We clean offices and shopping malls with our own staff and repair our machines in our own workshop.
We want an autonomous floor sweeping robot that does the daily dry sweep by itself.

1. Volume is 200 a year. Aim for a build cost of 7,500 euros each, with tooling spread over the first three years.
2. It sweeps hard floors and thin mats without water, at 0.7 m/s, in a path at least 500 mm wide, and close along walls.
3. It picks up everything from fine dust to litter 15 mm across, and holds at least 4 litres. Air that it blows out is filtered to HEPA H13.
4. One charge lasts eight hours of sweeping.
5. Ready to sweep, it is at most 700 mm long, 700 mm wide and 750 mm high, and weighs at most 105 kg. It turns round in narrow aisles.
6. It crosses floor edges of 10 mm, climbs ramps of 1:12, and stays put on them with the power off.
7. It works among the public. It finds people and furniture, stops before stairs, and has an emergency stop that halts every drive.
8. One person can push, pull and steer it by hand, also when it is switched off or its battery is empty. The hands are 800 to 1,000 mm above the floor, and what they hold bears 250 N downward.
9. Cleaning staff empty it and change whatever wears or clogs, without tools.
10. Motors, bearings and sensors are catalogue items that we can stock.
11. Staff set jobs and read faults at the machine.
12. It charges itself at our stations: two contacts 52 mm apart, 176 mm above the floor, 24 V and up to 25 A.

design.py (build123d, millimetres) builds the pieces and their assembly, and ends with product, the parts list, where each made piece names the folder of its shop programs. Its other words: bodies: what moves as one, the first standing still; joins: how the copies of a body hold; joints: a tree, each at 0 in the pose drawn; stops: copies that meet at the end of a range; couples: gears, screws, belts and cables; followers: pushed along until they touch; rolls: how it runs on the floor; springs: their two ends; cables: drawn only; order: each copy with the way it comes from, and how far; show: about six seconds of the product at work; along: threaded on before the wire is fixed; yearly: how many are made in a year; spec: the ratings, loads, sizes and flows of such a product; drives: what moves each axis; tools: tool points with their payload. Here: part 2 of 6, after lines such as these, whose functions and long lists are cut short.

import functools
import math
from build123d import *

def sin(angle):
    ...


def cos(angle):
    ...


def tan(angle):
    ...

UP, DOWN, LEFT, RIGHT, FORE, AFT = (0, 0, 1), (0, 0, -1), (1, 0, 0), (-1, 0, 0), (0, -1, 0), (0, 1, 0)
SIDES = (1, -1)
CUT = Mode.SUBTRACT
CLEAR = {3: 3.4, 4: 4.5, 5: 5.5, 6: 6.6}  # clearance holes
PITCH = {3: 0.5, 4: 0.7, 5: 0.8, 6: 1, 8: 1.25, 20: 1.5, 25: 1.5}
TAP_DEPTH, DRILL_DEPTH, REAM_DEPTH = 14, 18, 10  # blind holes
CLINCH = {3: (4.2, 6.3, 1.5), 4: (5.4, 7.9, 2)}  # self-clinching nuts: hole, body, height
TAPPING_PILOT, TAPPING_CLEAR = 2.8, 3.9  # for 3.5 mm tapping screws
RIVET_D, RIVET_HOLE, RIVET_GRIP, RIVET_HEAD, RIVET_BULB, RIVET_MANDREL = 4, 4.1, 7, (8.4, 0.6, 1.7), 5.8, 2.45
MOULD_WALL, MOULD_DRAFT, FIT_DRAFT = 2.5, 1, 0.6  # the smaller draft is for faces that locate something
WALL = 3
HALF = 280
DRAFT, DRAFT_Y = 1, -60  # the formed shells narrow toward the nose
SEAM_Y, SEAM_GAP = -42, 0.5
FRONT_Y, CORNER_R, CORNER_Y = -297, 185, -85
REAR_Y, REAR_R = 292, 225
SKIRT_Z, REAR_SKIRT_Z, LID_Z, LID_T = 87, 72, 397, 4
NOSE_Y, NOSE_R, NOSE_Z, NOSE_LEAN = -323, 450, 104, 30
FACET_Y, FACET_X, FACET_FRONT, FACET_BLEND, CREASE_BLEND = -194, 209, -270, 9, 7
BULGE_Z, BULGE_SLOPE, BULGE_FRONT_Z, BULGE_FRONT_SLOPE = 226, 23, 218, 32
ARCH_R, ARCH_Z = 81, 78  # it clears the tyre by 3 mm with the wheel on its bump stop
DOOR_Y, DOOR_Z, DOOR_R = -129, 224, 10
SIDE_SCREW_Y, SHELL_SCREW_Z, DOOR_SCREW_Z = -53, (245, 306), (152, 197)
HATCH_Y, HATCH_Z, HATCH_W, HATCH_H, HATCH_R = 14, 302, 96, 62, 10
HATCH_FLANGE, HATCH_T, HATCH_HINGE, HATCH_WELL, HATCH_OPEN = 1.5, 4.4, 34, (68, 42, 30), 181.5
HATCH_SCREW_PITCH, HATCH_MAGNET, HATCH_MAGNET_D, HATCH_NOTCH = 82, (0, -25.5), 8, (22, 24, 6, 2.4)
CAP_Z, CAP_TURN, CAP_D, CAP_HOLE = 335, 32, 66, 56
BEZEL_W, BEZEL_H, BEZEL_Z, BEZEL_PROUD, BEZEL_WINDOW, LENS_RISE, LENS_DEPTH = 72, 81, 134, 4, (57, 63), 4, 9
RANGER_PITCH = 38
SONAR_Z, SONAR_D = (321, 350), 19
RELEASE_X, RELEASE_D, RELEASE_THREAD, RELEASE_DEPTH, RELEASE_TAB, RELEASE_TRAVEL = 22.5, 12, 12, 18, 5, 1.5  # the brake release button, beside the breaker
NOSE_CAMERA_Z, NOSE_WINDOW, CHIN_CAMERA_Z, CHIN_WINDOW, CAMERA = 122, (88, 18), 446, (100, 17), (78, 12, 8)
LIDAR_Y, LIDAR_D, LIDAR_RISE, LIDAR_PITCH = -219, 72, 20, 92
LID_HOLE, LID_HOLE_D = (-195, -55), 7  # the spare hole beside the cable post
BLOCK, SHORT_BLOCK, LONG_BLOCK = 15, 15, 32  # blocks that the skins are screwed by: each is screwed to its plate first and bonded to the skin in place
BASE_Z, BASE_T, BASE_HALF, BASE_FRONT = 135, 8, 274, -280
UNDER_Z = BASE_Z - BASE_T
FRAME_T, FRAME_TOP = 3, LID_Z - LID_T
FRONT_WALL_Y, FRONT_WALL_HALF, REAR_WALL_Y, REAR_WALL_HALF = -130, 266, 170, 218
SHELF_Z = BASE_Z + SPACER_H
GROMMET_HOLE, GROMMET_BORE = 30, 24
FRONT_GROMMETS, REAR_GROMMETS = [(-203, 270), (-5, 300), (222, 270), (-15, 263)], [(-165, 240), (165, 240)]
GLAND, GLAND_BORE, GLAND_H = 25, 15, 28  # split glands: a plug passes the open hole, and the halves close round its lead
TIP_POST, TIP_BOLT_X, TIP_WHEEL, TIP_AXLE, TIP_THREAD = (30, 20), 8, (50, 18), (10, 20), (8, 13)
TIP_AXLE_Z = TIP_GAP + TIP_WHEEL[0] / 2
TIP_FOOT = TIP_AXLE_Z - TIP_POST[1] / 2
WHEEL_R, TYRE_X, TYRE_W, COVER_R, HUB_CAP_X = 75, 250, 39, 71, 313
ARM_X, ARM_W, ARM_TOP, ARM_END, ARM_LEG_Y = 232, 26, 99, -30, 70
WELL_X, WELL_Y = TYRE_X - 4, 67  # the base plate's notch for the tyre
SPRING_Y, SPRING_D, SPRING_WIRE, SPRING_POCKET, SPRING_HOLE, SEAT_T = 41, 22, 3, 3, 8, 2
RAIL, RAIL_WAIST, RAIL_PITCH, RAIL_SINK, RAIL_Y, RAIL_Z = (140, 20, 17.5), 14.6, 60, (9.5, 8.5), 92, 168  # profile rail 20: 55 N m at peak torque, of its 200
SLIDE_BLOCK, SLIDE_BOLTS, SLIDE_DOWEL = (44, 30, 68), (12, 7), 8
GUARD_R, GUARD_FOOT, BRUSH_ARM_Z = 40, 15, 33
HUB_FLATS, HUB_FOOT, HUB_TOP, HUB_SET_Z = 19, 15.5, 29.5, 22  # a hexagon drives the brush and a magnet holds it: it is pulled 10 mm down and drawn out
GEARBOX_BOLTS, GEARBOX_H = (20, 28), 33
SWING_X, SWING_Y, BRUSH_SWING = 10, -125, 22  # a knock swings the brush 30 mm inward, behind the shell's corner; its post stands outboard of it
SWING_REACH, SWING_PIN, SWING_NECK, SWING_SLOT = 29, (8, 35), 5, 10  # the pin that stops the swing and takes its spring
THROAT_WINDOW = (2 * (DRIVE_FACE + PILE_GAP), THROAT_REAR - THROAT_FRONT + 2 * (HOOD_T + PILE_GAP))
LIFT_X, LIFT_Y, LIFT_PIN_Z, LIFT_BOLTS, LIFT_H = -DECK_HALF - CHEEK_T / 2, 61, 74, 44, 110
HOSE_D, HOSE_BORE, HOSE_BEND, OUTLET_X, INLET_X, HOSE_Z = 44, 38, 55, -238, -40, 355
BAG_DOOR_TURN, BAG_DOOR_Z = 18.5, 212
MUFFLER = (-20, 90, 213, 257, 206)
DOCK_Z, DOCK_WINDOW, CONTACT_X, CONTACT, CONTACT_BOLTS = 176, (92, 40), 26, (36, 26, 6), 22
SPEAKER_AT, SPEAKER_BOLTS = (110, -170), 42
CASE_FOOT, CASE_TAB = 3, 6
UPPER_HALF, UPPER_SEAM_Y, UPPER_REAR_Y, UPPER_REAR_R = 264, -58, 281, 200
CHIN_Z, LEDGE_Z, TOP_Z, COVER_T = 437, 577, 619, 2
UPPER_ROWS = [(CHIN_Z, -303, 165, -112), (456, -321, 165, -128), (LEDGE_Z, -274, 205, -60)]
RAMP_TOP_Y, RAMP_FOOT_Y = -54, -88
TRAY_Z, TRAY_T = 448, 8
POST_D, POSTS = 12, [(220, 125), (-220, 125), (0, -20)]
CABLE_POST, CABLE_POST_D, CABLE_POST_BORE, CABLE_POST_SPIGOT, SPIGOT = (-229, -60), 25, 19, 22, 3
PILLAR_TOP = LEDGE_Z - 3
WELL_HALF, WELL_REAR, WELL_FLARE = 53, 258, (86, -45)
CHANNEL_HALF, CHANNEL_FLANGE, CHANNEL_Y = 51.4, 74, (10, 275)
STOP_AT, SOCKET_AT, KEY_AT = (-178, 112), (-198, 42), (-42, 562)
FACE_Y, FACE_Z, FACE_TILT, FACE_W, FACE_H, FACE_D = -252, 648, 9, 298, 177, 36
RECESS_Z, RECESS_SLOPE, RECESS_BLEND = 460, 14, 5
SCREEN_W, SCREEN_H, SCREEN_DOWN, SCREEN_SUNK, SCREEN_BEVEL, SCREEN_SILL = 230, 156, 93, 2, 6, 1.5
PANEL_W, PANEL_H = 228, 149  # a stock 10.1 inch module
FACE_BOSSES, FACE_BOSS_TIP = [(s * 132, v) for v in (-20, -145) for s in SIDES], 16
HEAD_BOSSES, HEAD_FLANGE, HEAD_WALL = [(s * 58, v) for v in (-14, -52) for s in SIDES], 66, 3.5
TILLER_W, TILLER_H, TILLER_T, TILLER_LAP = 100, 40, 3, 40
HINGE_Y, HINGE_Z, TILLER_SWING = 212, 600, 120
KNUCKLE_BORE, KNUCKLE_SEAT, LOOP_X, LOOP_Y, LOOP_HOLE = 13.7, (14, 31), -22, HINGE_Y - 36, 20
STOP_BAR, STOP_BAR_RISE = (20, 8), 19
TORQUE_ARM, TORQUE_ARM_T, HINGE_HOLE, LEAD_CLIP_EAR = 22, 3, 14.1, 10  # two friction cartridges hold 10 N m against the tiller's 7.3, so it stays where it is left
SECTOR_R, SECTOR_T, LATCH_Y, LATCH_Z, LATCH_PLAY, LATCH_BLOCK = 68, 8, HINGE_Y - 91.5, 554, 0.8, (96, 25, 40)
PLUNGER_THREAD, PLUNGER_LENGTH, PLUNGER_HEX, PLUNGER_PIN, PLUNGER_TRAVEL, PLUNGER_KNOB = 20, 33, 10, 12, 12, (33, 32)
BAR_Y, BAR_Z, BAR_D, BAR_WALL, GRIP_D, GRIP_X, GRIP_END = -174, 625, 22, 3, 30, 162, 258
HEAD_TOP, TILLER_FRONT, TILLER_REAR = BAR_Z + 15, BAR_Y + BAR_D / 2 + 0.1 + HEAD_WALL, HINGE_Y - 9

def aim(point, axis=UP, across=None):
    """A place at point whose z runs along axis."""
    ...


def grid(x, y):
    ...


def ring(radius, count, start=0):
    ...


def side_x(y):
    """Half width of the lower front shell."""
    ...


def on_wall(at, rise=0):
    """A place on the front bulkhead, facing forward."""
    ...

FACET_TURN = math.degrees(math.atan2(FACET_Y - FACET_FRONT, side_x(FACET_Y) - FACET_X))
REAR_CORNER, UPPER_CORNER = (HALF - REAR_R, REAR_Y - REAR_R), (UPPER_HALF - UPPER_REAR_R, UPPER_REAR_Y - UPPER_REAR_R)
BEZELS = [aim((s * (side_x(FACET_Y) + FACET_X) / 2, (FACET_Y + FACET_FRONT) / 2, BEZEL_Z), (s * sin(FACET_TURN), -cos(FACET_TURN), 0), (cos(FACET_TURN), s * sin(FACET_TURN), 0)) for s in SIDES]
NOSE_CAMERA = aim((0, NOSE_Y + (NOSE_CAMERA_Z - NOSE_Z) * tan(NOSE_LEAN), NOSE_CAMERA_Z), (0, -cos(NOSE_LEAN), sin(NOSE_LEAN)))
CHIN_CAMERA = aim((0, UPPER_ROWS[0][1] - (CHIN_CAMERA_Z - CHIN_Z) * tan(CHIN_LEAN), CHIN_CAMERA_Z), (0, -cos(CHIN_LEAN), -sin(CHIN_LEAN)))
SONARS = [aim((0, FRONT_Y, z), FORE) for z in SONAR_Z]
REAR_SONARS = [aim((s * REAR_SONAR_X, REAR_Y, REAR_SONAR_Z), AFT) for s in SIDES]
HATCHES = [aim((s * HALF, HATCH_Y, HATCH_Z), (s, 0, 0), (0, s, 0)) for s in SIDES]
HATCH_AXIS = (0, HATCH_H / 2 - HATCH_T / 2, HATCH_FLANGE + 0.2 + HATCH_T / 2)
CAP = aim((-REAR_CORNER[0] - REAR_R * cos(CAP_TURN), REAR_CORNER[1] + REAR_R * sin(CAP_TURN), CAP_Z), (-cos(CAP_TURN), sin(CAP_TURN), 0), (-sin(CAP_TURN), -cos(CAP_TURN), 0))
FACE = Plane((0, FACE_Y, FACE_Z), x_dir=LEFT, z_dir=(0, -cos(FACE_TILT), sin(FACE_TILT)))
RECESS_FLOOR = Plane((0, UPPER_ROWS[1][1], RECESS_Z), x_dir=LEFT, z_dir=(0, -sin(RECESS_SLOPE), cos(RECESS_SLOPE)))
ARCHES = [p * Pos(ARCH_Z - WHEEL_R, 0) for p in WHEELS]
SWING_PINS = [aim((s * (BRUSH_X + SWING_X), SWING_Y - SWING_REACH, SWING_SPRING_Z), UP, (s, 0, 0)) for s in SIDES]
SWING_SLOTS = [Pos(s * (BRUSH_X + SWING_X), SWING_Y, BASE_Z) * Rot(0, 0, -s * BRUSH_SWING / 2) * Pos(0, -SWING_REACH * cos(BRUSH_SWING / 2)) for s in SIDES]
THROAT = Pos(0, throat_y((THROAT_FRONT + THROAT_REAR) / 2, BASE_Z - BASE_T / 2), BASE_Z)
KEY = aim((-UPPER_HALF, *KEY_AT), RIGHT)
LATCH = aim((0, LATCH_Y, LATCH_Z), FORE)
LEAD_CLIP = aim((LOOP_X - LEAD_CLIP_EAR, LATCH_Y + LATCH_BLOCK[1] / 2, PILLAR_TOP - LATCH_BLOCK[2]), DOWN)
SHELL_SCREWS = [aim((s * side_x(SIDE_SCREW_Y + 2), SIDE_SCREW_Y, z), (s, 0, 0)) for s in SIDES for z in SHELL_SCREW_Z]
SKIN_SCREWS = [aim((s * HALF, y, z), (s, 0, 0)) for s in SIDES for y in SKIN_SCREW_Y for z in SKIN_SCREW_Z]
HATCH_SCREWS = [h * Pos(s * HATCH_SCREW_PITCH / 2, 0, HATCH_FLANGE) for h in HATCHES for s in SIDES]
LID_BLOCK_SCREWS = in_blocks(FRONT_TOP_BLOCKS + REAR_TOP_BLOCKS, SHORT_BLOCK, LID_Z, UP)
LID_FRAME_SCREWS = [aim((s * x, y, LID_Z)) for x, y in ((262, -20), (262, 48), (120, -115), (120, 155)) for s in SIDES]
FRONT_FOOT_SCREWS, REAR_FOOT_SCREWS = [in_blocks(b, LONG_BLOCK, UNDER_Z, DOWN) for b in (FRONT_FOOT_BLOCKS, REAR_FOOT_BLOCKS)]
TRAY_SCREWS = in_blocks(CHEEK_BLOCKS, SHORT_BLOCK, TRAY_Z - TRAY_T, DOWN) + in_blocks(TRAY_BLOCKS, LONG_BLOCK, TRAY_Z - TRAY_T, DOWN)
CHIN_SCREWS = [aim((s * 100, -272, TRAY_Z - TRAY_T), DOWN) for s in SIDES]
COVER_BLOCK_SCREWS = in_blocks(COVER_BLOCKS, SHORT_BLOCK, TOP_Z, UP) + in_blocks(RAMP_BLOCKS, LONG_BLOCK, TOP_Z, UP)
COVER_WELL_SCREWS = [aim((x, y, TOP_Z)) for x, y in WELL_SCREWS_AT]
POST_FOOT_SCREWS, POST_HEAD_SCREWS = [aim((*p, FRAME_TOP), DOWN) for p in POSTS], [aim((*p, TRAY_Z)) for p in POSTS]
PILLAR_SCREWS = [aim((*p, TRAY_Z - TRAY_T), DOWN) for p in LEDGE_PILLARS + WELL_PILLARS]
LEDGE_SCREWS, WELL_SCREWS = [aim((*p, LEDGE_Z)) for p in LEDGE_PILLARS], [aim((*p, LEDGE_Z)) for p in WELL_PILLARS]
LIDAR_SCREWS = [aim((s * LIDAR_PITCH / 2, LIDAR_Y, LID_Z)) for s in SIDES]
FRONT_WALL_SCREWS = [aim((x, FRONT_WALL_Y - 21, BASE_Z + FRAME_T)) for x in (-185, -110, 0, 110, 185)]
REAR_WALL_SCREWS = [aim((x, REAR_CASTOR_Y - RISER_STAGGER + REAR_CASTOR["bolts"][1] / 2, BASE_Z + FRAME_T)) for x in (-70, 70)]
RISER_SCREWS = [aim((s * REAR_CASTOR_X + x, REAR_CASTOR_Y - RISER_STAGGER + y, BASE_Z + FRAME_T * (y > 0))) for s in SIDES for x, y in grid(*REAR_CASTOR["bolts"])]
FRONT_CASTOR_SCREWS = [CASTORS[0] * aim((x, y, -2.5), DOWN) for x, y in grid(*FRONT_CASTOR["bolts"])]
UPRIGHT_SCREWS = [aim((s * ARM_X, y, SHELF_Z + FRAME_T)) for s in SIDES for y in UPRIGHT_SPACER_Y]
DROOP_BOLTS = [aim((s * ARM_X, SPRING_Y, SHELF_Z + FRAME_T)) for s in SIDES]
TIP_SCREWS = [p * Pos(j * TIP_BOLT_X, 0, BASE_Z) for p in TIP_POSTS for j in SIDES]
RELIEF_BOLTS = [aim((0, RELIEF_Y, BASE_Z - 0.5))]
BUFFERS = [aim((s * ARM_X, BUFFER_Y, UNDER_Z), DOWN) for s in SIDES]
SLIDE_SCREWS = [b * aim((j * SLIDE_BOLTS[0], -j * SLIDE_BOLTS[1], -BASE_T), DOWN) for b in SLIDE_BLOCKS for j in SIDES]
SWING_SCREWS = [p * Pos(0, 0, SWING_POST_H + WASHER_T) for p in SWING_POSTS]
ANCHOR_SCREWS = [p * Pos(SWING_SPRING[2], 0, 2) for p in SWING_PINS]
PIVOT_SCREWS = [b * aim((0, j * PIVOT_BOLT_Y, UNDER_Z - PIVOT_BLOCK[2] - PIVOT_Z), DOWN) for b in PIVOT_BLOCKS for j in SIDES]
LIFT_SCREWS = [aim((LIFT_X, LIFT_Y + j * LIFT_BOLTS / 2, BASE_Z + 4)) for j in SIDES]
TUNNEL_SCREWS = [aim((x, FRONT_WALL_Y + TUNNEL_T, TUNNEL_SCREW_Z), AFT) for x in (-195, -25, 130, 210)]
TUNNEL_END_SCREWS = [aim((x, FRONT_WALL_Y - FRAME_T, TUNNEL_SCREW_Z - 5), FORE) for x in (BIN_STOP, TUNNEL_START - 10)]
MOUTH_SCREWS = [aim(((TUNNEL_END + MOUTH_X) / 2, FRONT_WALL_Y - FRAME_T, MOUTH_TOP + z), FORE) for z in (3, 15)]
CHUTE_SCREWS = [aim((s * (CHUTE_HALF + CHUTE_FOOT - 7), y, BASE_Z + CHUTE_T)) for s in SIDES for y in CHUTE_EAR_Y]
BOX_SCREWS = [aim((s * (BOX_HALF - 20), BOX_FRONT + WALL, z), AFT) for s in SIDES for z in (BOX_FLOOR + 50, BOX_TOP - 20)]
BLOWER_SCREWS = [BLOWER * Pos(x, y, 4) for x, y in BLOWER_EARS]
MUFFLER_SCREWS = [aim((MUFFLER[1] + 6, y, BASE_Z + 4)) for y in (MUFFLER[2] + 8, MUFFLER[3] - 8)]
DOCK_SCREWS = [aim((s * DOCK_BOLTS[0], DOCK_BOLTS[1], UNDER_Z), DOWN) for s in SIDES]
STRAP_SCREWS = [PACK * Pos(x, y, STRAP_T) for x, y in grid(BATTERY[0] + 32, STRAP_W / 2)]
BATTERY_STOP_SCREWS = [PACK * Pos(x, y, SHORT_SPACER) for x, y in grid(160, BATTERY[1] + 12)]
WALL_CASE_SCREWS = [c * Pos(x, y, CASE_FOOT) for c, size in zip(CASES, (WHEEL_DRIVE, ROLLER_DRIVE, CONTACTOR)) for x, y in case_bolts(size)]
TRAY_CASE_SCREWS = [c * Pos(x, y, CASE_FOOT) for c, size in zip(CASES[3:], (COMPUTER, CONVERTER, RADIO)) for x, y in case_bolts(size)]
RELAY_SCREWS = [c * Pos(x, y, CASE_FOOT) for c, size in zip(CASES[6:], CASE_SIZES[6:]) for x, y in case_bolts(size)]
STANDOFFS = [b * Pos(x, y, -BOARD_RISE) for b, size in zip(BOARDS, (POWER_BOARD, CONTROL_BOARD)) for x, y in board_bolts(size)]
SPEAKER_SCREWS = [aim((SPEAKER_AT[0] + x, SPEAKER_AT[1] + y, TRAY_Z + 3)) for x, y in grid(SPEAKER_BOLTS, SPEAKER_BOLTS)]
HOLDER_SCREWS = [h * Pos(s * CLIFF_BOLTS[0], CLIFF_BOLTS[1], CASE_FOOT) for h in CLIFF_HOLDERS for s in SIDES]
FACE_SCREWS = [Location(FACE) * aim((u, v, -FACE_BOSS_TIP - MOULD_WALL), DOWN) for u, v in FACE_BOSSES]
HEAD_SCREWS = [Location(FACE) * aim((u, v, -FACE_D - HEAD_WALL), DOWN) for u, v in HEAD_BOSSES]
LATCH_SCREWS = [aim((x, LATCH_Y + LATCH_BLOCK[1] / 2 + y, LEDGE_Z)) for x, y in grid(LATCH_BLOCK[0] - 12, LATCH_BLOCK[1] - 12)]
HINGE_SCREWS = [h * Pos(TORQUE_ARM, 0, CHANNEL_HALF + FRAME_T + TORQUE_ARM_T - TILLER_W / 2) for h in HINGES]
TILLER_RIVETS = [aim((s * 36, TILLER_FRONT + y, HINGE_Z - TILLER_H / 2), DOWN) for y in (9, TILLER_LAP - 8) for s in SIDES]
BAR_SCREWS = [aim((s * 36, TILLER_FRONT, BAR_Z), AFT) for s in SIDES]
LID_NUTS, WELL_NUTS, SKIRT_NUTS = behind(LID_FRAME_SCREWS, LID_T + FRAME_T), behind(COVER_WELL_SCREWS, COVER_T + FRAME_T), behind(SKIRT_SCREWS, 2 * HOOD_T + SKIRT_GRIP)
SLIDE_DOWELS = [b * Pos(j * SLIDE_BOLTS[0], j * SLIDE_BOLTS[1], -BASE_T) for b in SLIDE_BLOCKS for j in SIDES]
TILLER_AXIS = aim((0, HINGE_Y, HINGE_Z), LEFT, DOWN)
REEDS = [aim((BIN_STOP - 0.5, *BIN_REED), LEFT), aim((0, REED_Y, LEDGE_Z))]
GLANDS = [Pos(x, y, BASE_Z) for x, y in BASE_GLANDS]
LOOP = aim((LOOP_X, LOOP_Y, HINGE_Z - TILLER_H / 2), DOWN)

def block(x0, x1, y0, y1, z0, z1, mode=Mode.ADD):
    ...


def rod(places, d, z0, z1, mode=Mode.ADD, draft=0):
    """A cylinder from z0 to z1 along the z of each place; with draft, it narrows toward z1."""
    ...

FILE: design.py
def drill(places, d, depth, above=0):
    rod(places, d, above, -depth, CUT)


def drill_blind(places, d, depth):
    drill(places, d, depth)
    with Locations(*[p * aim((0, 0, -depth), DOWN) for p in places]):
        Cone(d / 2, 0, d / 2 * tan(31), align=(Align.CENTER, Align.CENTER, Align.MIN), mode=CUT)


def tap_blind(places, d):
    drill(places, d, TAP_DEPTH)
    drill_blind(places, d - PITCH[d], DRILL_DEPTH)


def spin(profile, mode=Mode.ADD):
    """Revolves a profile of (radius, z) about z."""
    with BuildSketch(Plane.XZ) as section:
        Polygon(*profile, align=None)
    revolve(section.sketch, Axis.Z, mode=mode)


def window(places, w, h, r, z0, z1, mode=CUT, draft=0):
    """A rounded rectangle from z0 to z1 along the z of each place; with draft, it narrows toward z1."""
    with BuildSketch() as outline:
        SlotOverall(w, h) if 2 * r == h else RectangleRounded(w, h, r) if r else Rectangle(w, h)
    for p in places:
        place = (p if isinstance(p, Location) else Pos(*p)) * Pos(0, 0, z0) * Rot(180 * (z1 < z0), 0, 0)
        extrude(place * outline.sketch, abs(z1 - z0), dir=Plane(place).z_dir, taper=draft, mode=mode)


def beside(path, t):
    """The corners of a path that runs t to the left of this one."""
    points = [Vector(p) for p in path]
    left = [(b - a).normalized().rotate(Axis.Z, 90) for a, b in zip(points, points[1:])]
    return [points[0] + left[0] * t, *[p + (m + n) * (t / (1 + m.dot(n))) for p, m, n in zip(points[1:], left, left[1:])], points[-1] + left[-1] * t]


def folded(path, t, r=None):
    """The section of a bent sheet: path is one of its faces, the metal lies to the left of it, r is the inside radius."""
    r, points, other = r or t, [Vector(p) for p in path], beside(path, t)
    with BuildSketch() as strip:
        Polygon(*points, *other[::-1], align=None)
        for a, p, b, q in zip(points, points[1:], points[2:], other[1:]):
            for corner, radius in zip((p, q) if (p - a).cross(b - p).Z > 0 else (q, p), (r + t, r)):
                fillet(strip.vertices().sort_by_distance(corner)[0], radius)
    return strip.sketch


def prow(half, side_y, front, r, corner_y, back):
    """The plan of a front shell: drafted sides, two round corners and a wide arc between them."""
    corner_x = half - r / cos(DRAFT) - (side_y - corner_y) * tan(DRAFT)
    rise, rear = corner_y - front - r, half + (back - side_y) * tan(DRAFT)
    turn = math.degrees(math.atan2(corner_x, (corner_x**2 - rise**2) / (2 * rise)))
    on = lambda angle, s: (s * (corner_x + r * sin(angle)), corner_y - r * cos(angle))
    with BuildSketch() as plan:
        with BuildLine():
            Line((-rear, back), on(90 - DRAFT, -1))
            ThreePointArc(on(90 - DRAFT, -1), on(60, -1), on(turn, -1))
            ThreePointArc(on(turn, -1), (0, front), on(turn, 1))
            ThreePointArc(on(turn, 1), on(60, 1), on(90 - DRAFT, 1))
            Polyline(on(90 - DRAFT, 1), (rear, back), (-rear, back))
        make_face()
    return plan.sketch


def stern(half, rear, r, front):
    """The plan of a rear skin."""
    with BuildSketch() as plan:
        Polygon((-half, front), (half, front), (half, rear), (-half, rear), align=None)
        fillet(plan.vertices().group_by(Axis.Y)[-1], r)
    return plan.sketch


def bag_door_plan(gap):
    """The sector of the rear skin that the bag door takes; its edges are square to the skin."""
    x, y = REAR_CORNER[0] - gap, REAR_CORNER[1]
    far = (x + 2 * REAR_R * sin(BAG_DOOR_TURN), y + 2 * REAR_R * cos(BAG_DOOR_TURN))
    with BuildSketch() as plan:
        Polygon((-x, y), (x, y), far, (-far[0], far[1]), align=None)
    return plan.sketch


def ramp_line(under):
    """The top cover's upper face, or a face that far under it, from the ramp's foot to the rear."""
    slope = math.degrees(math.atan2(TOP_Z - LEDGE_Z, RAMP_TOP_Y - RAMP_FOOT_Y))
    return [(RAMP_FOOT_Y + under / sin(slope), LEDGE_Z), (RAMP_TOP_Y + under * tan(slope / 2), TOP_Z - under), (UPPER_REAR_Y + 5, TOP_Z - under)]


def under_cover():
    """Trims what is being built to the underside of the top cover."""
    foot, knee, rear = ramp_line(COVER_T)
    with BuildSketch(Plane.YZ) as side:
        Polygon((RAMP_FOOT_Y, CHIN_Z), (rear[0], CHIN_Z), rear, knee, foot, (RAMP_FOOT_Y, LEDGE_Z), align=None)
        fillet(side.vertices().sort_by_distance((*knee, 0))[0], COVER_T)
    extrude(side.sketch, HALF, both=True, mode=Mode.INTERSECT)


def well_plan():
    """The opening that the tiller lies in."""
    half = [(WELL_FLARE[0], RAMP_FOOT_Y - 10), WELL_FLARE, (WELL_HALF, 0), (WELL_HALF, WELL_REAR)]
    with BuildSketch() as plan:
        Polygon(*half, *[(-x, y) for x, y in half[::-1]], align=None)
        fillet(plan.vertices().filter_by(lambda v: abs(v.Y) < 1), 30)
        fillet(plan.vertices().group_by(Axis.Y)[-1], 3)
    return plan.sketch


# ---------------------------------------------------------------- skin

@functools.cache
def lower_body(inset, past=0, back=SEAM_Y):
    """The lower front shell as a solid, or what lies inset inside it: the oval drum, the nose and the two corner bulges."""
    foot, nose_r, nose_centre = SKIRT_Z - past, NOSE_R - inset, NOSE_Y + NOSE_R
    corner_y = FACET_Y + inset * tan((90 - DRAFT - FACET_TURN) / 2)
    corner_x = side_x(corner_y) - inset / cos(DRAFT)

    def flanks(front):
        half = [(corner_x - (corner_y - front) / tan(FACET_TURN), front), (corner_x, corner_y), (side_x(back) - inset / cos(DRAFT), back)]
        return [*half, *[(-x, y) for x, y in half[::-1]]]

    with BuildPart() as bulges:
        with BuildSketch(Plane.XY.offset(foot)):
            Polygon(*flanks(FACET_FRONT + inset), align=None)
        extrude(amount=BULGE_Z + 25 - foot)
        for bezel in BEZELS:
            top = Plane(bezel * Pos(0, BULGE_Z - BEZEL_Z, 0) * Rot(BULGE_SLOPE - 90, 0, 0))
            split(bisect_by=top.offset(-inset), keep=Keep.BOTTOM)
        split(bisect_by=Plane((0, FACET_FRONT, BULGE_FRONT_Z), z_dir=(0, -sin(BULGE_FRONT_SLOPE), cos(BULGE_FRONT_SLOPE))).offset(-inset), keep=Keep.BOTTOM)
        fillet(bulges.edges().filter_by(lambda e: foot + 1 < e.center().Z < BULGE_Z + 24 and e.center().Y < back - 1), FACET_BLEND - inset)
    with BuildPart() as nose:
        with BuildSketch(Plane.YZ) as lip:
            knee = NOSE_Z - inset * tan(NOSE_LEAN / 2)
            Polygon((nose_centre, foot), (nose_centre, knee + 80), (nose_centre - nose_r + 80 * tan(NOSE_LEAN), knee + 80), (nose_centre - nose_r, knee), (nose_centre - nose_r, foot), align=None)
            fillet(lip.vertices().sort_by_distance((nose_centre - nose_r, knee, 0))[0], FACET_BLEND - inset)
        revolve(axis=Axis((0, nose_centre, 0), UP))
        with BuildSketch(Plane.XY.offset(foot)):
            Polygon(*flanks(NOSE_Y - 5), align=None)
            with Locations((0, FACET_Y - 30)):
                Rectangle(2 * HALF, HALF, align=(Align.CENTER, Align.MAX), mode=Mode.INTERSECT)
        extrude(amount=LID_Z, mode=Mode.INTERSECT)
    with BuildPart() as body:
        extrude(Pos(0, 0, foot) * prow(HALF - inset / cos(DRAFT), DRAFT_Y, FRONT_Y + inset, CORNER_R - inset, CORNER_Y, back), LID_Z + past - foot, dir=UP)
        add([bulges.part, nose.part])
        fillet(body.edges().filter_by(lambda e: e.is_interior), CREASE_BLEND + inset)
    return body.part

def make_front_shell():
    with BuildPart() as shell:
        add(lower_body(0))
        add(lower_body(WALL, 10, SEAM_Y + 10), mode=CUT)
        window([aim((0, DOOR_Y - SEAM_GAP + 100, DOOR_Z + SEAM_GAP - 100), LEFT)], 200, 200, DOOR_R + SEAM_GAP, -HALF - 5, HALF + 5)
        window(BEZELS, *BEZEL_WINDOW, 6, -WALL - 2, 1)
        window([NOSE_CAMERA], *NOSE_WINDOW, NOSE_WINDOW[1] / 2, -10, 2)
        drill(SONARS, SONAR_D, 2 * WALL, 1)
        drill(SHELL_SCREWS, CLEAR[3], 2 * WALL, 1)
    return shell.part


def make_rear_skin():
    with BuildPart() as skin:
        with BuildSketch(Plane.XY.offset(REAR_SKIRT_Z)):
            add(folded([(HALF, SEAM_Y + SEAM_GAP), (HALF, REAR_Y), (-HALF, REAR_Y), (-HALF, SEAM_Y + SEAM_GAP)], WALL, REAR_R - WALL))
        extrude(amount=LID_Z - REAR_SKIRT_Z)
        drill(ARCHES, 2 * ARCH_R, 0, TYRE_W)
        window(HATCHES, HATCH_WELL[0] + 1, HATCH_WELL[1] + 1, 6, -WALL, 1)
        drill(SKIN_SCREWS + HATCH_SCREWS, CLEAR[3], 2 * WALL)
        extrude(Pos(0, 0, BAG_DOOR_Z) * bag_door_plan(0), LID_Z - BAG_DOOR_Z, dir=UP, mode=CUT)
        window([aim((0, REAR_Y, DOCK_Z), AFT)], DOCK_WINDOW[0] + 1, DOCK_WINDOW[1] + 1, 5, -WALL, 1)
        drill(REAR_SONARS, SONAR_D, WALL)
        for depth in (-1, 9):  # the cap's hole is round in the flat blank
            with BuildSketch(Plane(CAP).offset(-depth)):
                Ellipse(CAP_HOLE / 2 * (REAR_R - depth) / (REAR_R - WALL - 2), CAP_HOLE / 2)
        loft(mode=CUT)
    return skin.part


def make_side_door():
    """In the side view: x is the robot's y, y its z."""
    with BuildPart() as door:
        with BuildSketch() as outline:
            Polygon((DOOR_Y, SKIRT_Z), (SEAM_Y, SKIRT_Z), (SEAM_Y, DOOR_Z), (DOOR_Y, DOOR_Z), align=None)
            fillet(outline.vertices().sort_by_distance((DOOR_Y, DOOR_Z, 0))[0], DOOR_R)
            with Locations((0, ARCH_Z)):
                Circle(ARCH_R, mode=CUT)
            with Locations(*[(SIDE_SCREW_Y, z) for z in DOOR_SCREW_Z]):
                Circle(CLEAR[3] / 2, mode=CUT)
        extrude(amount=WALL)
    return door.part


def make_lid():
    with BuildPart() as lid:
        with BuildSketch(Plane.XY.offset(FRAME_TOP)):
            add(prow(HALF - WALL - SEAM_GAP, DRAFT_Y, FRONT_Y + WALL + SEAM_GAP, CORNER_R - WALL - SEAM_GAP, CORNER_Y, DRAFT_Y))
            add(stern(HALF - WALL - SEAM_GAP, REAR_Y - WALL - SEAM_GAP, REAR_R - WALL - SEAM_GAP, DRAFT_Y))
        extrude(amount=LID_T)
        drill(LID_BLOCK_SCREWS + LID_FRAME_SCREWS + LIDAR_SCREWS, CLEAR[4], LID_T)
        drill(POST_FOOT_SCREWS, CLEAR[6], LID_T)
        drill([(*LID_HOLE, LID_Z)], LID_HOLE_D, LID_T)
        drill([(0, LIDAR_Y, LID_Z)], LIDAR_D + 1, LID_T)
        drill([(*CABLE_POST, LID_Z)], CABLE_POST_SPIGOT + 0.3, LID_T)
    return lid.part


@functools.cache
def upper_body(inset, past=0, back=UPPER_SEAM_Y):
    """The upper front shell as a solid, or what lies inset inside it: chin, sloping brow and the recess for the face."""
    more = [k * inset for k in (0.35, 0.17, 0.07)]  # leaning walls need more to keep their thickness
    rows = [[z, front + inset + m, r - inset, y + m] for (z, front, r, y), m in zip(UPPER_ROWS, more)]
    rows[1][0] += 0.22 * inset
    toward = lambda a, b, dz: [u + (v - u) * dz / abs(b[0] - a[0]) for u, v in zip(a, b)]
    run_out = [toward(rows[0], rows[1], -past), toward(rows[2], rows[1], -past)] if past else []
    rows = [*run_out[:1], rows[0], toward(rows[1], rows[0], 1 - 0.15 * inset), toward(rows[1], rows[2], 1.3 - 0.2 * inset), rows[2], *run_out[1:]]
    with BuildPart() as recess:
        half = FACE_W / 2 + 1.5 + inset
        with BuildSketch(Plane.XY.offset(CHIN_Z)):
            Polygon((-half - 140 * tan(DRAFT), -350), (half + 140 * tan(DRAFT), -350), (half, -210), (-half, -210), align=None)
        extrude(amount=TOP_Z - CHIN_Z)
        split(bisect_by=FACE.offset(-FACE_D - 4 - inset), keep=Keep.TOP)
        split(bisect_by=RECESS_FLOOR.offset(-inset), keep=Keep.TOP)
    with BuildPart() as body:
        loft([Pos(0, 0, z) * prow(UPPER_HALF - inset, UPPER_SEAM_Y, front, r, y, back) for z, front, r, y in rows], ruled=True)
        add(recess.part, mode=CUT)
        fillet(body.edges().filter_by(lambda e: abs(abs(e.center().X) - half) < 2 and abs((e @ 1 - e @ 0).Z) > 30 and FACE.to_local_coords(e.center()).Z > -FACE_D - inset), RECESS_BLEND - inset)
    return body.part


def make_upper_front_shell():
    with BuildPart() as shell:
        add(upper_body(0))
        add(upper_body(WALL, 1, UPPER_SEAM_Y + 1), mode=CUT)
        window([CHIN_CAMERA], *CHIN_WINDOW, CHIN_WINDOW[1] / 2, -6, 2)
    return shell.part


def make_upper_rear_skin():
    with BuildPart() as skin:
        with BuildSketch(Plane.XY.offset(CHIN_Z)):
            add(folded([(UPPER_HALF, RAMP_FOOT_Y), (UPPER_HALF, UPPER_REAR_Y), (-UPPER_HALF, UPPER_REAR_Y), (-UPPER_HALF, RAMP_FOOT_Y)], WALL, UPPER_REAR_R - WALL))
        extrude(amount=TOP_Z - CHIN_Z)
        under_cover()
        block(-HALF, HALF, RAMP_FOOT_Y - 1, UPPER_SEAM_Y + SEAM_GAP, CHIN_Z, LEDGE_Z + SEAM_GAP, CUT)
        drill([KEY], 12.2, WALL)
    return skin.part


def make_top_cover():
    with BuildPart() as cover:
        foot, knee, rear = ramp_line(COVER_T)
        with BuildSketch(Plane.YZ):
            add(folded([foot, knee, rear], COVER_T))
        extrude(amount=UPPER_HALF, both=True)
        extrude(stern(UPPER_HALF, UPPER_REAR_Y, UPPER_REAR_R, FRONT_Y), TOP_Z + 1, dir=UP, mode=Mode.INTERSECT)
        extrude(well_plan(), TOP_Z + 1, dir=UP, mode=CUT)
        drill(COVER_BLOCK_SCREWS + COVER_WELL_SCREWS, CLEAR[4], COVER_T)
        drill([(*STOP_AT, TOP_Z)], 22.3, COVER_T)  # IEC 60947-5-1 panel hole
        drill([(*SOCKET_AT, TOP_Z)], 20.2, COVER_T)  # GX20 panel hole
    return cover.part


def make_ledge():
    with BuildPart() as ledge:
        _, front, r, y = UPPER_ROWS[-1]
        inset = WALL + 2 * SEAM_GAP
        recess_y = FACE.offset(-FACE_D - 4 - inset).origin.Y + (LEDGE_Z - FACE.offset(-FACE_D - 4 - inset).origin.Z) * tan(FACE_TILT)
        extrude(Pos(0, 0, PILLAR_TOP) * prow(UPPER_HALF - inset, UPPER_SEAM_Y, front + inset, r - inset, y, UPPER_SEAM_Y), LEDGE_Z - PILLAR_TOP, dir=UP)
        window([(0, recess_y - 100, PILLAR_TOP)], FACE_W + 5 + 2 * inset, 200, 3, 0, 5)
        window([(0, CHANNEL_Y[0] - SEAM_GAP - 50, PILLAR_TOP)], 2 * (WELL_FLARE[0] + FRAME_T), 100, 3, 0, LEDGE_Z - PILLAR_TOP, Mode.ADD)  # the floor of the well's mouth
        drill(LEDGE_SCREWS, CLEAR[4], 5)
        drill(REEDS[1:], 8.1, 5)
    return ledge.part


def make_tiller_well():
    """A steel channel that carries the tiller's hinge; its walls run on forward as the wings of the mouth."""
    with BuildPart() as well:
        top, (front, rear) = TOP_Z - COVER_T, CHANNEL_Y
        with BuildSketch(Plane.XZ.offset(-rear)):
            half = [(CHANNEL_FLANGE, top), (CHANNEL_HALF, top), (CHANNEL_HALF, LEDGE_Z)]
            add(folded([*half, *[(-x, z) for x, z in half[::-1]]], FRAME_T))
        extrude(amount=rear - front)
        with BuildPart():
            with BuildSketch(Plane.XY.offset(LEDGE_Z + SEAM_GAP)):
                add(folded([(CHANNEL_HALF, front), (CHANNEL_HALF, 0), WELL_FLARE, (WELL_FLARE[0], RAMP_FOOT_Y + 8)], FRAME_T))
            extrude(amount=top - LEDGE_Z - SEAM_GAP)
            under_cover()
            for z0, z1 in ((LEDGE_Z, LEDGE_Z + FRAME_T), (top - 2 * FRAME_T, top)):  # bend reliefs
                block(0, HALF, front - 4, front, z0, z1, CUT)
            mirror(about=Plane.YZ)
        window([(LOOP_X + 2, LOOP_Y + 3, LEDGE_Z)], 18, 42, 6, -FRAME_T, 0)  # the screen cable's loop
        window([(0, HINGE_Y, LEDGE_Z)], SECTOR_T + 3, 2 * SECTOR_R - 3, 2, -FRAME_T, 0)  # the sector's slot
        window([(0, LATCH_Y - 39, LEDGE_Z)], 70, 62, 12, -FRAME_T, 0)  # fingers reach the latch's knob here
        rod([TILLER_AXIS], HINGE_HOLE, -HALF, HALF, CUT)
        drill(HINGE_SCREWS, 4, TORQUE_ARM_T + FRAME_T)
        drill(WELL_SCREWS + LATCH_SCREWS, CLEAR[4], FRAME_T)
        drill(WELL_NUTS, CLINCH[4][0], FRAME_T)
    return well.part


def make_corner_bezel():
    with BuildPart() as bezel:
        window([(0, 0, 0)], BEZEL_W, BEZEL_H, 9, 0, BEZEL_PROUD, Mode.ADD, MOULD_DRAFT)
        fillet(bezel.edges().group_by(Axis.Z)[-1], 2.5)
        for inset, mode in ((0.3, Mode.ADD), (2, CUT)):  # the rib that locates it in the shell
            window([(0, 0, 0)], BEZEL_WINDOW[0] - 2 * inset, BEZEL_WINDOW[1] - 2 * inset, 6.3 - inset, -WALL, 0, mode)
        bosses = [(s * RANGER_PITCH / 2, LENS_RISE, -LENS_DEPTH - 2) for s in SIDES]
        rod(bosses, 5, LENS_DEPTH + 2, 0, draft=MOULD_DRAFT)
        for sections, mode in ((((0, 0, 47, 49, 4), (-LENS_DEPTH - 2, LENS_RISE, 21, 19, 3)), Mode.ADD), (((BEZEL_PROUD, -2, 50, 54, 2), (-LENS_DEPTH, LENS_RISE, 20, 18, 2)), CUT)):  # the funnel
            for z, y, w, h, r in sections:
                with BuildSketch(Plane.XY.offset(z)):
                    with Locations((0, y)):
                        RectangleRounded(w, h, r)
            loft(mode=mode)
        window([(0, LENS_RISE, -LENS_DEPTH)], 16.4, 14.4, 1, -2, 0)
        rod(bosses, 1.8, 0, 7.5, CUT)
    return bezel.part


def camera_bezel(place, size, body):
    """A rim that fills the shell's window and follows its curve; the camera is bonded in it."""
    with BuildPart() as bezel:
        window([place], size[0] - 0.2, size[1] - 0.2, size[1] / 2 - 0.1, -6.5, 2, Mode.ADD)
        add(body, mode=Mode.INTERSECT)
        window([place], CAMERA[0] + 0.2, CAMERA[1] + 0.2, CAMERA[1] / 2 + 0.1, -8, 3)
    return bezel.part


def make_nose_bezel():
    return camera_bezel(NOSE_CAMERA, NOSE_WINDOW, lower_body(-0.6))


def make_chin_bezel():
    return camera_bezel(CHIN_CAMERA, CHIN_WINDOW, upper_body(-0.6))


def make_chin_rib():
    """Bonded inside the chin and screwed to the tray."""
    with BuildPart() as rib:
        block(-112, 112, NOSE_Y, -264, TRAY_Z, TRAY_Z + 10)
        add(upper_body(WALL + 0.05, 1, UPPER_SEAM_Y + 1), mode=Mode.INTERSECT)
        block(-62, 62, NOSE_Y, -272, TRAY_Z, TRAY_Z + 10, CUT)
        block(-15, 15, NOSE_Y, -260, TRAY_Z + 3, TRAY_Z + 10, CUT)  # the camera's lead
        drill(CHIN_SCREWS, TAPPING_PILOT, TRAY_T + 10)
    return rib.part


def make_hatch_box():
    with BuildPart() as box:
        w, h, depth = HATCH_WELL
        window([(0, 0, 0)], HATCH_W, HATCH_H, HATCH_R, 0, HATCH_AXIS[2] + HATCH_T / 2, Mode.ADD)
        block(-HALF, HALF, -HALF, HATCH_H / 2 - 7, HATCH_FLANGE, 10, CUT)  # two hinge lugs stay
        block(-HATCH_HINGE, HATCH_HINGE, 0, HALF, HATCH_FLANGE, 10, CUT)
        window([(0, 0, 0)], w, h, 5.5, -depth, 0, Mode.ADD)
        window([(0, 0, 0)], w - 5, h - 5, 3, 2.5 - depth, 5)
        drill([(0, 0, 0)], 20.2, depth)
        drill([(RELEASE_X, 0, 0)], RELEASE_D + 0.2, depth)  # on the left it takes a blanking plug
        drill([(s * HATCH_SCREW_PITCH / 2, 0, HATCH_FLANGE) for s in SIDES], CLEAR[3], HATCH_FLANGE)
        drill([(*HATCH_MAGNET, HATCH_FLANGE)], HATCH_MAGNET_D + 0.1, HATCH_FLANGE)
        rod([aim(HATCH_AXIS, LEFT)], 2.1, -HATCH_W, HATCH_W, CUT)
    return box.part


def make_hatch_flap():
    with BuildPart() as flap:
        back = HATCH_AXIS[2] - HATCH_T / 2
        window([(0, 0, 0)], HATCH_W, HATCH_H, HATCH_R, back, back + HATCH_T, Mode.ADD)
        fillet(flap.edges().group_by(Axis.Z)[-1], 1.5)
        block(-HALF, HALF, HATCH_H / 2 - 7.8, HALF, 0, 10, CUT)
        block(0.3 - HATCH_HINGE, HATCH_HINGE - 0.3, HATCH_H / 2 - 7.8, HATCH_AXIS[1], back, back + HATCH_T)
        rod([aim(HATCH_AXIS, LEFT)], HATCH_T, 0.3 - HATCH_HINGE, HATCH_HINGE - 0.3)
        drill([aim((s * HATCH_HINGE, *HATCH_AXIS[1:]), (s, 0, 0)) for s in SIDES], 2.2, 9)
        rod([(s * HATCH_SCREW_PITCH / 2, 0, back) for s in SIDES], 8, 0, 2, CUT)  # room for the screw heads
        rod([(*HATCH_MAGNET, back)], HATCH_MAGNET_D + 0.1, 0, HATCH_FLANGE, CUT)
        x, w, h, depth = HATCH_NOTCH
        window([(s * x, -HATCH_H / 2, back) for s in SIDES], w, 2 * h, 3, 0, depth)  # for a finger tip
    return flap.part


def make_flank_cap():
    with BuildPart() as cap:
        flank = [aim((0, 0, -REAR_R), AFT)]
        rod([(0, 0, 0)], CAP_D, -5, 3)
        rod(flank, 2 * REAR_R + 4, -CAP_D, CAP_D, Mode.INTERSECT)
        rod(flank, 2 * REAR_R, -CAP_D, CAP_D, CUT)
        r = CAP_HOLE / 2 - 0.3
        spin([(r - 2, 0.1), (r - 2, -6), (r - 0.5, -6), (r, -5), (r, 0.1)])  # spigot
    return cap.part


def make_wheel_cover():
    with BuildPart() as cover:
        top = HUB_CAP_X - TYRE_X
        with BuildSketch(Plane.XZ) as section:
            Polygon((0, top), (0, top - 2.5), (30.5, top - 2.5), (35, top - 12.5), (58, top - 14.5), (COVER_R - 2.5, TYRE_W + 1), (COVER_R - 2.5, TYRE_W), (COVER_R, TYRE_W),
                    (COVER_R, TYRE_W + 2.5), (59, top - 12), (37, top - 10), (32.5, top), align=None)
            fillet([section.vertices().sort_by_distance(p)[0] for p in ((32.5, top, 0), (37, top - 10, 0), (59, top - 12, 0))], 3)
        revolve(axis=Axis.Z)
        with BuildPart():  # four snap arms that catch in the motor's groove with a 45 degree face
            spin([(28.05, top - 2), (28.2, TYRE_W + 8.1), (27.5, TYRE_W + 7.4), (27.5, TYRE_W + 7), (28.4, TYRE_W + 4.5), (29.6, TYRE_W + 4.5), (29.8, top - 2)])
            with BuildPart(mode=Mode.INTERSECT):
                window([Pos(0, 0, top) * Rot(0, 0, turn) for turn in (0, 90)], 80, 13, 0, 0, TYRE_W - top, Mode.ADD, MOULD_DRAFT)
    return cover.part


def make_brush_guard():
    with BuildPart() as guard:
        spin([(11, BRUSH_ARM_Z - 2.5), (GUARD_R - 5, BRUSH_ARM_Z - 2.5), (GUARD_R - 2.8, BRUSH_ARM_Z - 5), (GUARD_R - 2.5, GUARD_FOOT), (GUARD_R, GUARD_FOOT), (GUARD_R - 0.3, BRUSH_ARM_Z - 4), (GUARD_R - 4, BRUSH_ARM_Z), (11, BRUSH_ARM_Z)])
        drill([(x, y, BRUSH_ARM_Z) for x, y in grid(*GEARBOX_BOLTS)], CLEAR[4], 3)
        drill([aim((0, GUARD_R + 1, HUB_SET_Z), AFT)], 8, 6)  # for the hub's key
    return guard.part


# ---------------------------------------------------------------- tiller and face

def face_body(inset):
    with BuildPart() as body:
        with BuildSketch(FACE.offset(-FACE_D)):
            with Locations((0, -inset)):
                RectangleRounded(FACE_W - 2 * inset, FACE_H + 20, 8 - inset, align=(Align.CENTER, Align.MAX))
        extrude(amount=FACE_D - inset, taper=MOULD_DRAFT)  # its sides lean in
        split(bisect_by=RECESS_FLOOR.offset(2), keep=Keep.TOP)
        if not inset:
            fillet(body.faces().sort_by(Axis(FACE.origin, FACE.z_dir))[-1].edges().sort_by(Axis.Z)[1:], 2)
        split(bisect_by=Plane(FACE.from_local_coords((0, -FACE_H)), z_dir=FACE.y_dir), keep=Keep.TOP)
    return body.part


def make_face_housing():
    with BuildPart() as housing:
        add(face_body(0))
        add(face_body(MOULD_WALL), mode=CUT)
        screen, seat = [Location(FACE) * Pos(0, -SCREEN_DOWN, 0)], -SCREEN_SUNK - 1.5
        window(screen, SCREEN_W + 5.5, SCREEN_H + 5, 5, -1, seat - MOULD_WALL, Mode.ADD, MOULD_DRAFT)
        for top, mode in ((0.3 - MOULD_WALL, Mode.ADD), (0, CUT)):  # the wall falls toward the glass in a wide bevel, which is narrow along the sill
            for z, side, sill in ((top, SCREEN_BEVEL, SCREEN_SILL), (top - SCREEN_SUNK + 0.3, -0.2, -0.2)):
                with BuildSketch(Plane(screen[0]).offset(z)):
                    with Locations((0, (side - sill) / 2)):
                        RectangleRounded(SCREEN_W + 0.7 + 2 * side, SCREEN_H + 0.7 + side + sill, 3 + sill)
            loft(mode=mode)
        window(screen, SCREEN_W + 0.7, SCREEN_H + 0.7, 3, 0, seat, CUT, MOULD_DRAFT)
        window(screen, PANEL_W + 1, PANEL_H + 1, 1, seat, -10, CUT, -FIT_DRAFT)  # the glass is bonded on the ledges above and below
        bosses = [Location(FACE) * Pos(u, v) for u, v in FACE_BOSSES]
        rod(bosses, 7, -MOULD_WALL, -FACE_BOSS_TIP, draft=MOULD_DRAFT)
        rod(bosses, TAPPING_PILOT + 0.1, -FACE_BOSS_TIP, -MOULD_WALL, CUT, FIT_DRAFT)
    return housing.part


def make_face_back():
    """Closes the face from behind and below; its screws sit at the bottom of four towers."""
    with BuildPart() as back:
        add(face_body(MOULD_WALL + 0.2))
        split(bisect_by=FACE.offset(-SCREEN_SUNK - 4.5), keep=Keep.BOTTOM)
        with BuildPart(mode=CUT):
            window([Location(FACE)], 2 * FACE_W, 3 * FACE_H, 0, MOULD_WALL - FACE_D, 0, Mode.ADD)
            split(bisect_by=RECESS_FLOOR.offset(2 + MOULD_WALL), keep=Keep.TOP)
        towers, bosses = [[Location(FACE) * Pos(u, v, -FACE_D) for u, v in places] for places in (FACE_BOSSES, HEAD_BOSSES)]
        rod(towers, 13.5, 0, FACE_D - FACE_BOSS_TIP, draft=MOULD_DRAFT)
        rod(towers, 8.5, 0, FACE_D - FACE_BOSS_TIP - MOULD_WALL, CUT, MOULD_DRAFT)
        drill(FACE_SCREWS, TAPPING_CLEAR, MOULD_WALL)
        rod(bosses, 7, 0, 12, draft=MOULD_DRAFT)
        rod(bosses, TAPPING_PILOT + 0.1, 0, 12, CUT, FIT_DRAFT)
        window([Location(FACE) * Pos(0, -44, -FACE_D)], 40, 24, 6, 0, MOULD_WALL)  # cable way
    return back.part


def head_body(inset, half=TILLER_W / 2):
    """The tiller's head as a solid, which widens toward the face by its draft."""
    with BuildPart() as body:
        rear, grow = TILLER_FRONT - inset, (TILLER_FRONT - inset - FACE_Y) * tan(FIT_DRAFT)
        foot, top, half = HINGE_Z - TILLER_H / 2 + inset, HEAD_TOP - inset, half - inset
        with BuildSketch(Plane.YZ) as side:
            Polygon((FACE_Y, foot - grow), (rear, foot), (rear, top), (FACE_Y, top + grow), align=None)
            fillet(side.vertices().sort_by_distance((rear, top, 0))[0], 10 - inset)
        extrude(amount=FACE_W / 2, both=True)
        with BuildSketch():
            Polygon((-half - grow, FACE_Y), (half + grow, FACE_Y), (half, rear), (-half, rear), align=None)
        extrude(amount=FACE_Z, mode=Mode.INTERSECT)
        split(bisect_by=FACE.offset(-FACE_D), keep=Keep.BOTTOM)
    return body.part


def head_moulding():
    with BuildPart() as head:
        add(head_body(0, HEAD_FLANGE))
        split(bisect_by=FACE.offset(-FACE_D - HEAD_WALL), keep=Keep.TOP)
        add(head_body(0))
        spigot, w, h = [aim((0, TILLER_FRONT, HINGE_Z), AFT)], TILLER_W - 2 * TILLER_T - 0.1, TILLER_H - 2 * TILLER_T - 0.1
        window(spigot, w, h, 3, 0, TILLER_LAP, Mode.ADD, FIT_DRAFT)
        add(head_body(HEAD_WALL), mode=CUT)
        window(spigot, w - 2 * HEAD_WALL, h - 2 * HEAD_WALL, 2, -HEAD_WALL, TILLER_LAP, CUT, FIT_DRAFT)
        rod([aim((0, BAR_Y, BAR_Z), LEFT)], BAR_D + 0.1, -TILLER_W, TILLER_W, CUT)
        drill(BAR_SCREWS, CLEAR[4], HEAD_WALL)
    return head.part


def make_tiller_head():
    with BuildPart() as head:
        add(head_moulding())
        drill(HEAD_SCREWS, TAPPING_CLEAR, HEAD_WALL)
        drill(TILLER_RIVETS, RIVET_HOLE, 8)
    return head.part


def make_tiller_tube():
    with BuildPart() as tube:
        start = [aim((0, TILLER_FRONT, HINGE_Z), AFT)]
        window(start, TILLER_W, TILLER_H, 3, 0, TILLER_REAR - TILLER_FRONT, Mode.ADD)
        window(start, TILLER_W - 2 * TILLER_T, TILLER_H - 2 * TILLER_T, 1, 0, TILLER_REAR - TILLER_FRONT)
        rod([TILLER_AXIS], TILLER_H, -TILLER_W, TILLER_W, CUT)  # coped to the knuckle
        drill(TILLER_RIVETS, RIVET_HOLE, TILLER_T)
        drill([LOOP], LOOP_HOLE, TILLER_T)
    return tube.part


def make_tiller_knuckle():
    with BuildPart() as knuckle:
        Cylinder(TILLER_H / 2, TILLER_W)
        Hole(KNUCKLE_BORE / 2)
        drill([aim((0, 0, s * TILLER_W / 2), (0, 0, s)) for s in SIDES], *KNUCKLE_SEAT)
    return knuckle.part


def make_tiller_sector():
    """In the side view about the hinge. With the tiller raised, the latch's pin shoots in under its flank."""
    with BuildPart() as sector:
        with BuildSketch():
            far, flank = SECTOR_R + 12, HINGE_Z - LATCH_Z - PLUNGER_PIN / 2 - LATCH_PLAY
            inner, outer = [Vector(-y, -flank).rotate(Axis.Z, TILLER_SWING) for y in (42, far)]
            Polygon((-far, -TILLER_H / 2), (-far, -far), (far, -far), outer, inner, (0, 0), (TILLER_REAR - HINGE_Y, -TILLER_H / 2), align=None)
            Circle(SECTOR_R, mode=Mode.INTERSECT)
            Circle(TILLER_H / 2, mode=CUT)
        extrude(amount=SECTOR_T)
    return sector.part


def make_tiller_stop():
    """The raised tiller's back lies flat on it."""
    with BuildPart() as stop:
        Box(*STOP_BAR, 2 * CHANNEL_HALF)
    return stop.part


def make_latch_block():
    """Carries the latch and the screen cable's clip under the well."""
    with BuildPart() as piece:
        w, length, h = LATCH_BLOCK
        block(-w / 2, w / 2, LATCH_Y, LATCH_Y + length, PILLAR_TOP - h, PILLAR_TOP)
        drill([LATCH], PLUNGER_THREAD, length)
        tap_blind([LEAD_CLIP, *[p * Pos(0, 0, -FRAME_T) for p in LATCH_SCREWS]], 4)
    return piece.part


def make_handlebar():
    with BuildPart() as bar:
        centre = [aim((0, BAR_Y, BAR_Z), LEFT)]
        rod(centre, BAR_D, 3 - GRIP_END, GRIP_END - 3)
        rod(centre, BAR_D - 2 * BAR_WALL, -GRIP_END, GRIP_END, CUT)
        drill(BAR_SCREWS, 4, HEAD_WALL + BAR_D + 1)
    return bar.part


def make_grip():
    with BuildPart() as grip:
        rod([(0, 0, 0)], GRIP_D, 0, GRIP_END - GRIP_X)
        fillet(grip.edges().filter_by(GeomType.CIRCLE), 1.5)
        rod([(0, 0, 0)], BAR_D, 0, GRIP_END - GRIP_X - 3, CUT)
    return grip.part

# ---------------------------------------------------------------- frame

def make_base_plate():
    with BuildPart() as base:
        with BuildSketch(Plane.XY.offset(UNDER_Z)) as outline:
            half = [(110, BASE_FRONT), (150, FACET_FRONT + 6), (186, FACET_FRONT + 6), (186, -240), (250, -170), (BASE_HALF, -170), (BASE_HALF, -WELL_Y), (WELL_X, -WELL_Y), (WELL_X, WELL_Y - 1), (BASE_HALF, WELL_Y - 1)]
            Polygon(*half, *[(-x, y) for x, y in half[::-1]], align=None)
            add(stern(BASE_HALF, REAR_Y - HALF + BASE_HALF, REAR_R - HALF + BASE_HALF, WELL_Y - 1))
            fillet(outline.vertices().filter_by(lambda v: v.Y < WELL_Y - 2), 5)
        extrude(amount=BASE_T)
        window([THROAT], *THROAT_WINDOW, 2, -BASE_T, 0)
        window([(MUFFLER[0] + 19 + 18 * k, (MUFFLER[2] + MUFFLER[3]) / 2, BASE_Z) for k in range(5)], 9, 30, 4, -BASE_T, 0)  # exhaust
        drill(GLANDS, GLAND, BASE_T)
        front, rear = SPRING_Y - SPRING_D / 2 - 3, RAIL_Y + RAIL[2] + 3
        window([(s * (ARM_X + 2), (front + rear) / 2, BASE_Z) for s in SIDES], ARM_W + 10, rear - front, 5, -BASE_T, 0)  # spring, arm and rail
        window(SWING_SLOTS, 2 * SWING_REACH * sin(BRUSH_SWING / 2) + SWING_PIN[0], SWING_SLOT, SWING_SLOT / 2, -BASE_T, 0)
        drill([(LIFT_X, LIFT_Y, BASE_Z)], 24, BASE_T)
        drill(FRONT_WALL_SCREWS + REAR_WALL_SCREWS + UPRIGHT_SCREWS + FRONT_CASTOR_SCREWS + STRAP_SCREWS + BATTERY_STOP_SCREWS + BUFFERS + SWING_SCREWS + RELIEF_BOLTS, 6, 50, 10)
        drill(PIVOT_SCREWS, 5, 50)
        drill(LIFT_SCREWS + CHUTE_SCREWS + BLOWER_SCREWS + MUFFLER_SCREWS + ANCHOR_SCREWS, 4, 50)
        drill(HOLDER_SCREWS, 3, 50)
        drill(RISER_SCREWS + SLIDE_SCREWS + TIP_SCREWS + DOCK_SCREWS, CLEAR[6], 50)
        rod(SLIDE_DOWELS, SLIDE_DOWEL, 0, BASE_T, CUT)
        drill(FRONT_FOOT_SCREWS + REAR_FOOT_SCREWS, CLEAR[4], 50)
    return base.part


def make_front_bulkhead():
    with BuildPart() as wall:
        with BuildSketch(Plane.YZ):
            add(folded([(FRONT_WALL_Y - 32, BASE_Z), (FRONT_WALL_Y, BASE_Z), (FRONT_WALL_Y, FRAME_TOP - FRAME_T), (FRONT_WALL_Y + 25, FRAME_TOP - FRAME_T)], FRAME_T))
        extrude(amount=FRONT_WALL_HALF, both=True)
        window([aim((s * (FRONT_WALL_HALF + 30), FRONT_WALL_Y, 350), FORE) for s in SIDES], 96, 200, 6, -40, 40)
        drill([on_wall(g) for g in FRONT_GROMMETS], GROMMET_HOLE, FRAME_T)
        drill(FRONT_WALL_SCREWS, CLEAR[6], FRAME_T)
        window([p * Pos(-6, 0) for p in SWING_PINS], 26, 18, 2, -BASE_T, 0)
        drill(ANCHOR_SCREWS, CLEAR[4], 12)
        drill(LID_NUTS[4:6], CLINCH[4][0], FRAME_T)
        drill(WALL_CASE_SCREWS + TUNNEL_SCREWS, 3, 8)
        drill(STANDOFFS, 3, FRAME_T)
        drill(TUNNEL_END_SCREWS + MOUTH_SCREWS, TAPPING_CLEAR, FRAME_T)
    return wall.part


def make_rear_bulkhead():
    with BuildPart() as wall:
        with BuildSketch(Plane.YZ):
            add(folded([(REAR_WALL_Y - 25, FRAME_TOP - FRAME_T), (REAR_WALL_Y, FRAME_TOP - FRAME_T), (REAR_WALL_Y, BASE_Z), (REAR_WALL_Y + 35, BASE_Z)], FRAME_T))
        extrude(amount=REAR_WALL_HALF, both=True)
        drill([aim((x, REAR_WALL_Y, z), FORE) for x, z in REAR_GROMMETS], GROMMET_HOLE, FRAME_T)
        drill([aim((INLET_X, REAR_WALL_Y, HOSE_Z), FORE)], HOSE_BORE + 2, FRAME_T)
        drill(REAR_WALL_SCREWS + RISER_SCREWS, CLEAR[6], FRAME_T)
        drill(LID_NUTS[6:], CLINCH[4][0], FRAME_T)
        drill(BOX_SCREWS + RELAY_SCREWS, 3, 8)
    return wall.part


def make_left_upright():
    with BuildPart() as upright:
        outer = HALF - WALL
        with BuildSketch(Plane.XZ.offset(-DRAFT_Y)):
            add(folded([(ARM_X - 17, SHELF_Z), (outer, SHELF_Z), (outer, FRAME_TOP), (outer - 27, FRAME_TOP)], FRAME_T))
        extrude(amount=DRAFT_Y - REAR_CORNER[1])
        window([aim((outer, SEAM_Y - 2 - 50, DOOR_Z + 6 - 50), LEFT)], 100, 100, 3, -100, 1)  # the bin passes here
        window(HATCHES[:1], HATCH_WELL[0] + 1, HATCH_WELL[1] + 1, 6, -10, 0)
        drill(SHELL_SCREWS + SKIN_SCREWS + HATCH_SCREWS, 3, 9)
        drill(LID_NUTS[:4], CLINCH[4][0], FRAME_T)
        drill(UPRIGHT_SCREWS + DROOP_BOLTS, CLEAR[6], FRAME_T)
    return upright.part


def make_right_upright():
    with BuildPart() as upright:
        add(mirror(make_left_upright(), Plane.YZ, mode=Mode.PRIVATE))
    return upright.part


def make_tray():
    with BuildPart() as tray:
        inset = WALL + 0.7
        _, front, r, y = UPPER_ROWS[0]
        with BuildSketch(Plane.XY.offset(TRAY_Z - TRAY_T)):
            add(prow(UPPER_HALF - inset, UPPER_SEAM_Y, front + inset, r - inset, y, UPPER_SEAM_Y))
            add(stern(UPPER_HALF - inset, UPPER_REAR_Y - inset, UPPER_REAR_R - inset, UPPER_SEAM_Y))
        extrude(amount=TRAY_T)
        window([(0, front - 4, TRAY_Z)], CHIN_WINDOW[0] + 10, 36, 6, -TRAY_T, 0)
        drill(TRAY_SCREWS + PILLAR_SCREWS, CLEAR[4], TRAY_T)
        drill(CHIN_SCREWS, TAPPING_CLEAR, TRAY_T)
        drill(POST_HEAD_SCREWS, CLEAR[6], TRAY_T)
        drill([(*CABLE_POST, TRAY_Z)], CABLE_POST_SPIGOT + 0.3, TRAY_T)
        drill(TRAY_CASE_SCREWS + SPEAKER_SCREWS, 3, CASE_FOOT + TRAY_T)
        drill([(SPEAKER_AT[0] + x, SPEAKER_AT[1] + y, TRAY_Z) for x, y in [(0, 0), *ring(16.5, 6)]], 8, TRAY_T)
        window([(s * 24, 70 + 20 * k, TRAY_Z) for s in SIDES for k in range(6)], 38, 8, 4, -TRAY_T, 0)  # cooling air
    return tray.part


def shell_block(length):
    with BuildPart() as piece:
        block(0, length, -BLOCK / 2, BLOCK / 2, 0, BLOCK)
        drill([(length - BLOCK / 2, 0, BLOCK)], 4, BLOCK)
    return piece.part


def make_short_block():
    return shell_block(SHORT_BLOCK)


def make_long_block():
    return shell_block(LONG_BLOCK)


def post(length, thread):
    """A round post, tapped at both ends."""
    with BuildPart() as piece:
        rod([(0, 0, 0)], POST_D, 0, length)
        chamfer(piece.edges().filter_by(GeomType.CIRCLE), 0.4)
        tap_blind([aim((0, 0, length)), aim((0, 0, 0), DOWN)], thread)
    return piece.part


def make_tier_post():
    return post(TRAY_Z - TRAY_T - LID_Z, 6)


def make_pillar():
    return post(PILLAR_TOP - TRAY_Z, 4)


def make_tip_post():
    with BuildPart() as piece:
        window([(0, 0, 0)], *TIP_POST, 0, TIP_FOOT, UNDER_Z, Mode.ADD)
        tap_blind([aim((j * TIP_BOLT_X, 0, UNDER_Z)) for j in SIDES], 6)
        drill([aim((TIP_POST[0] / 2, 0, TIP_AXLE_Z), LEFT)], TIP_THREAD[0], TIP_POST[0])
    return piece.part
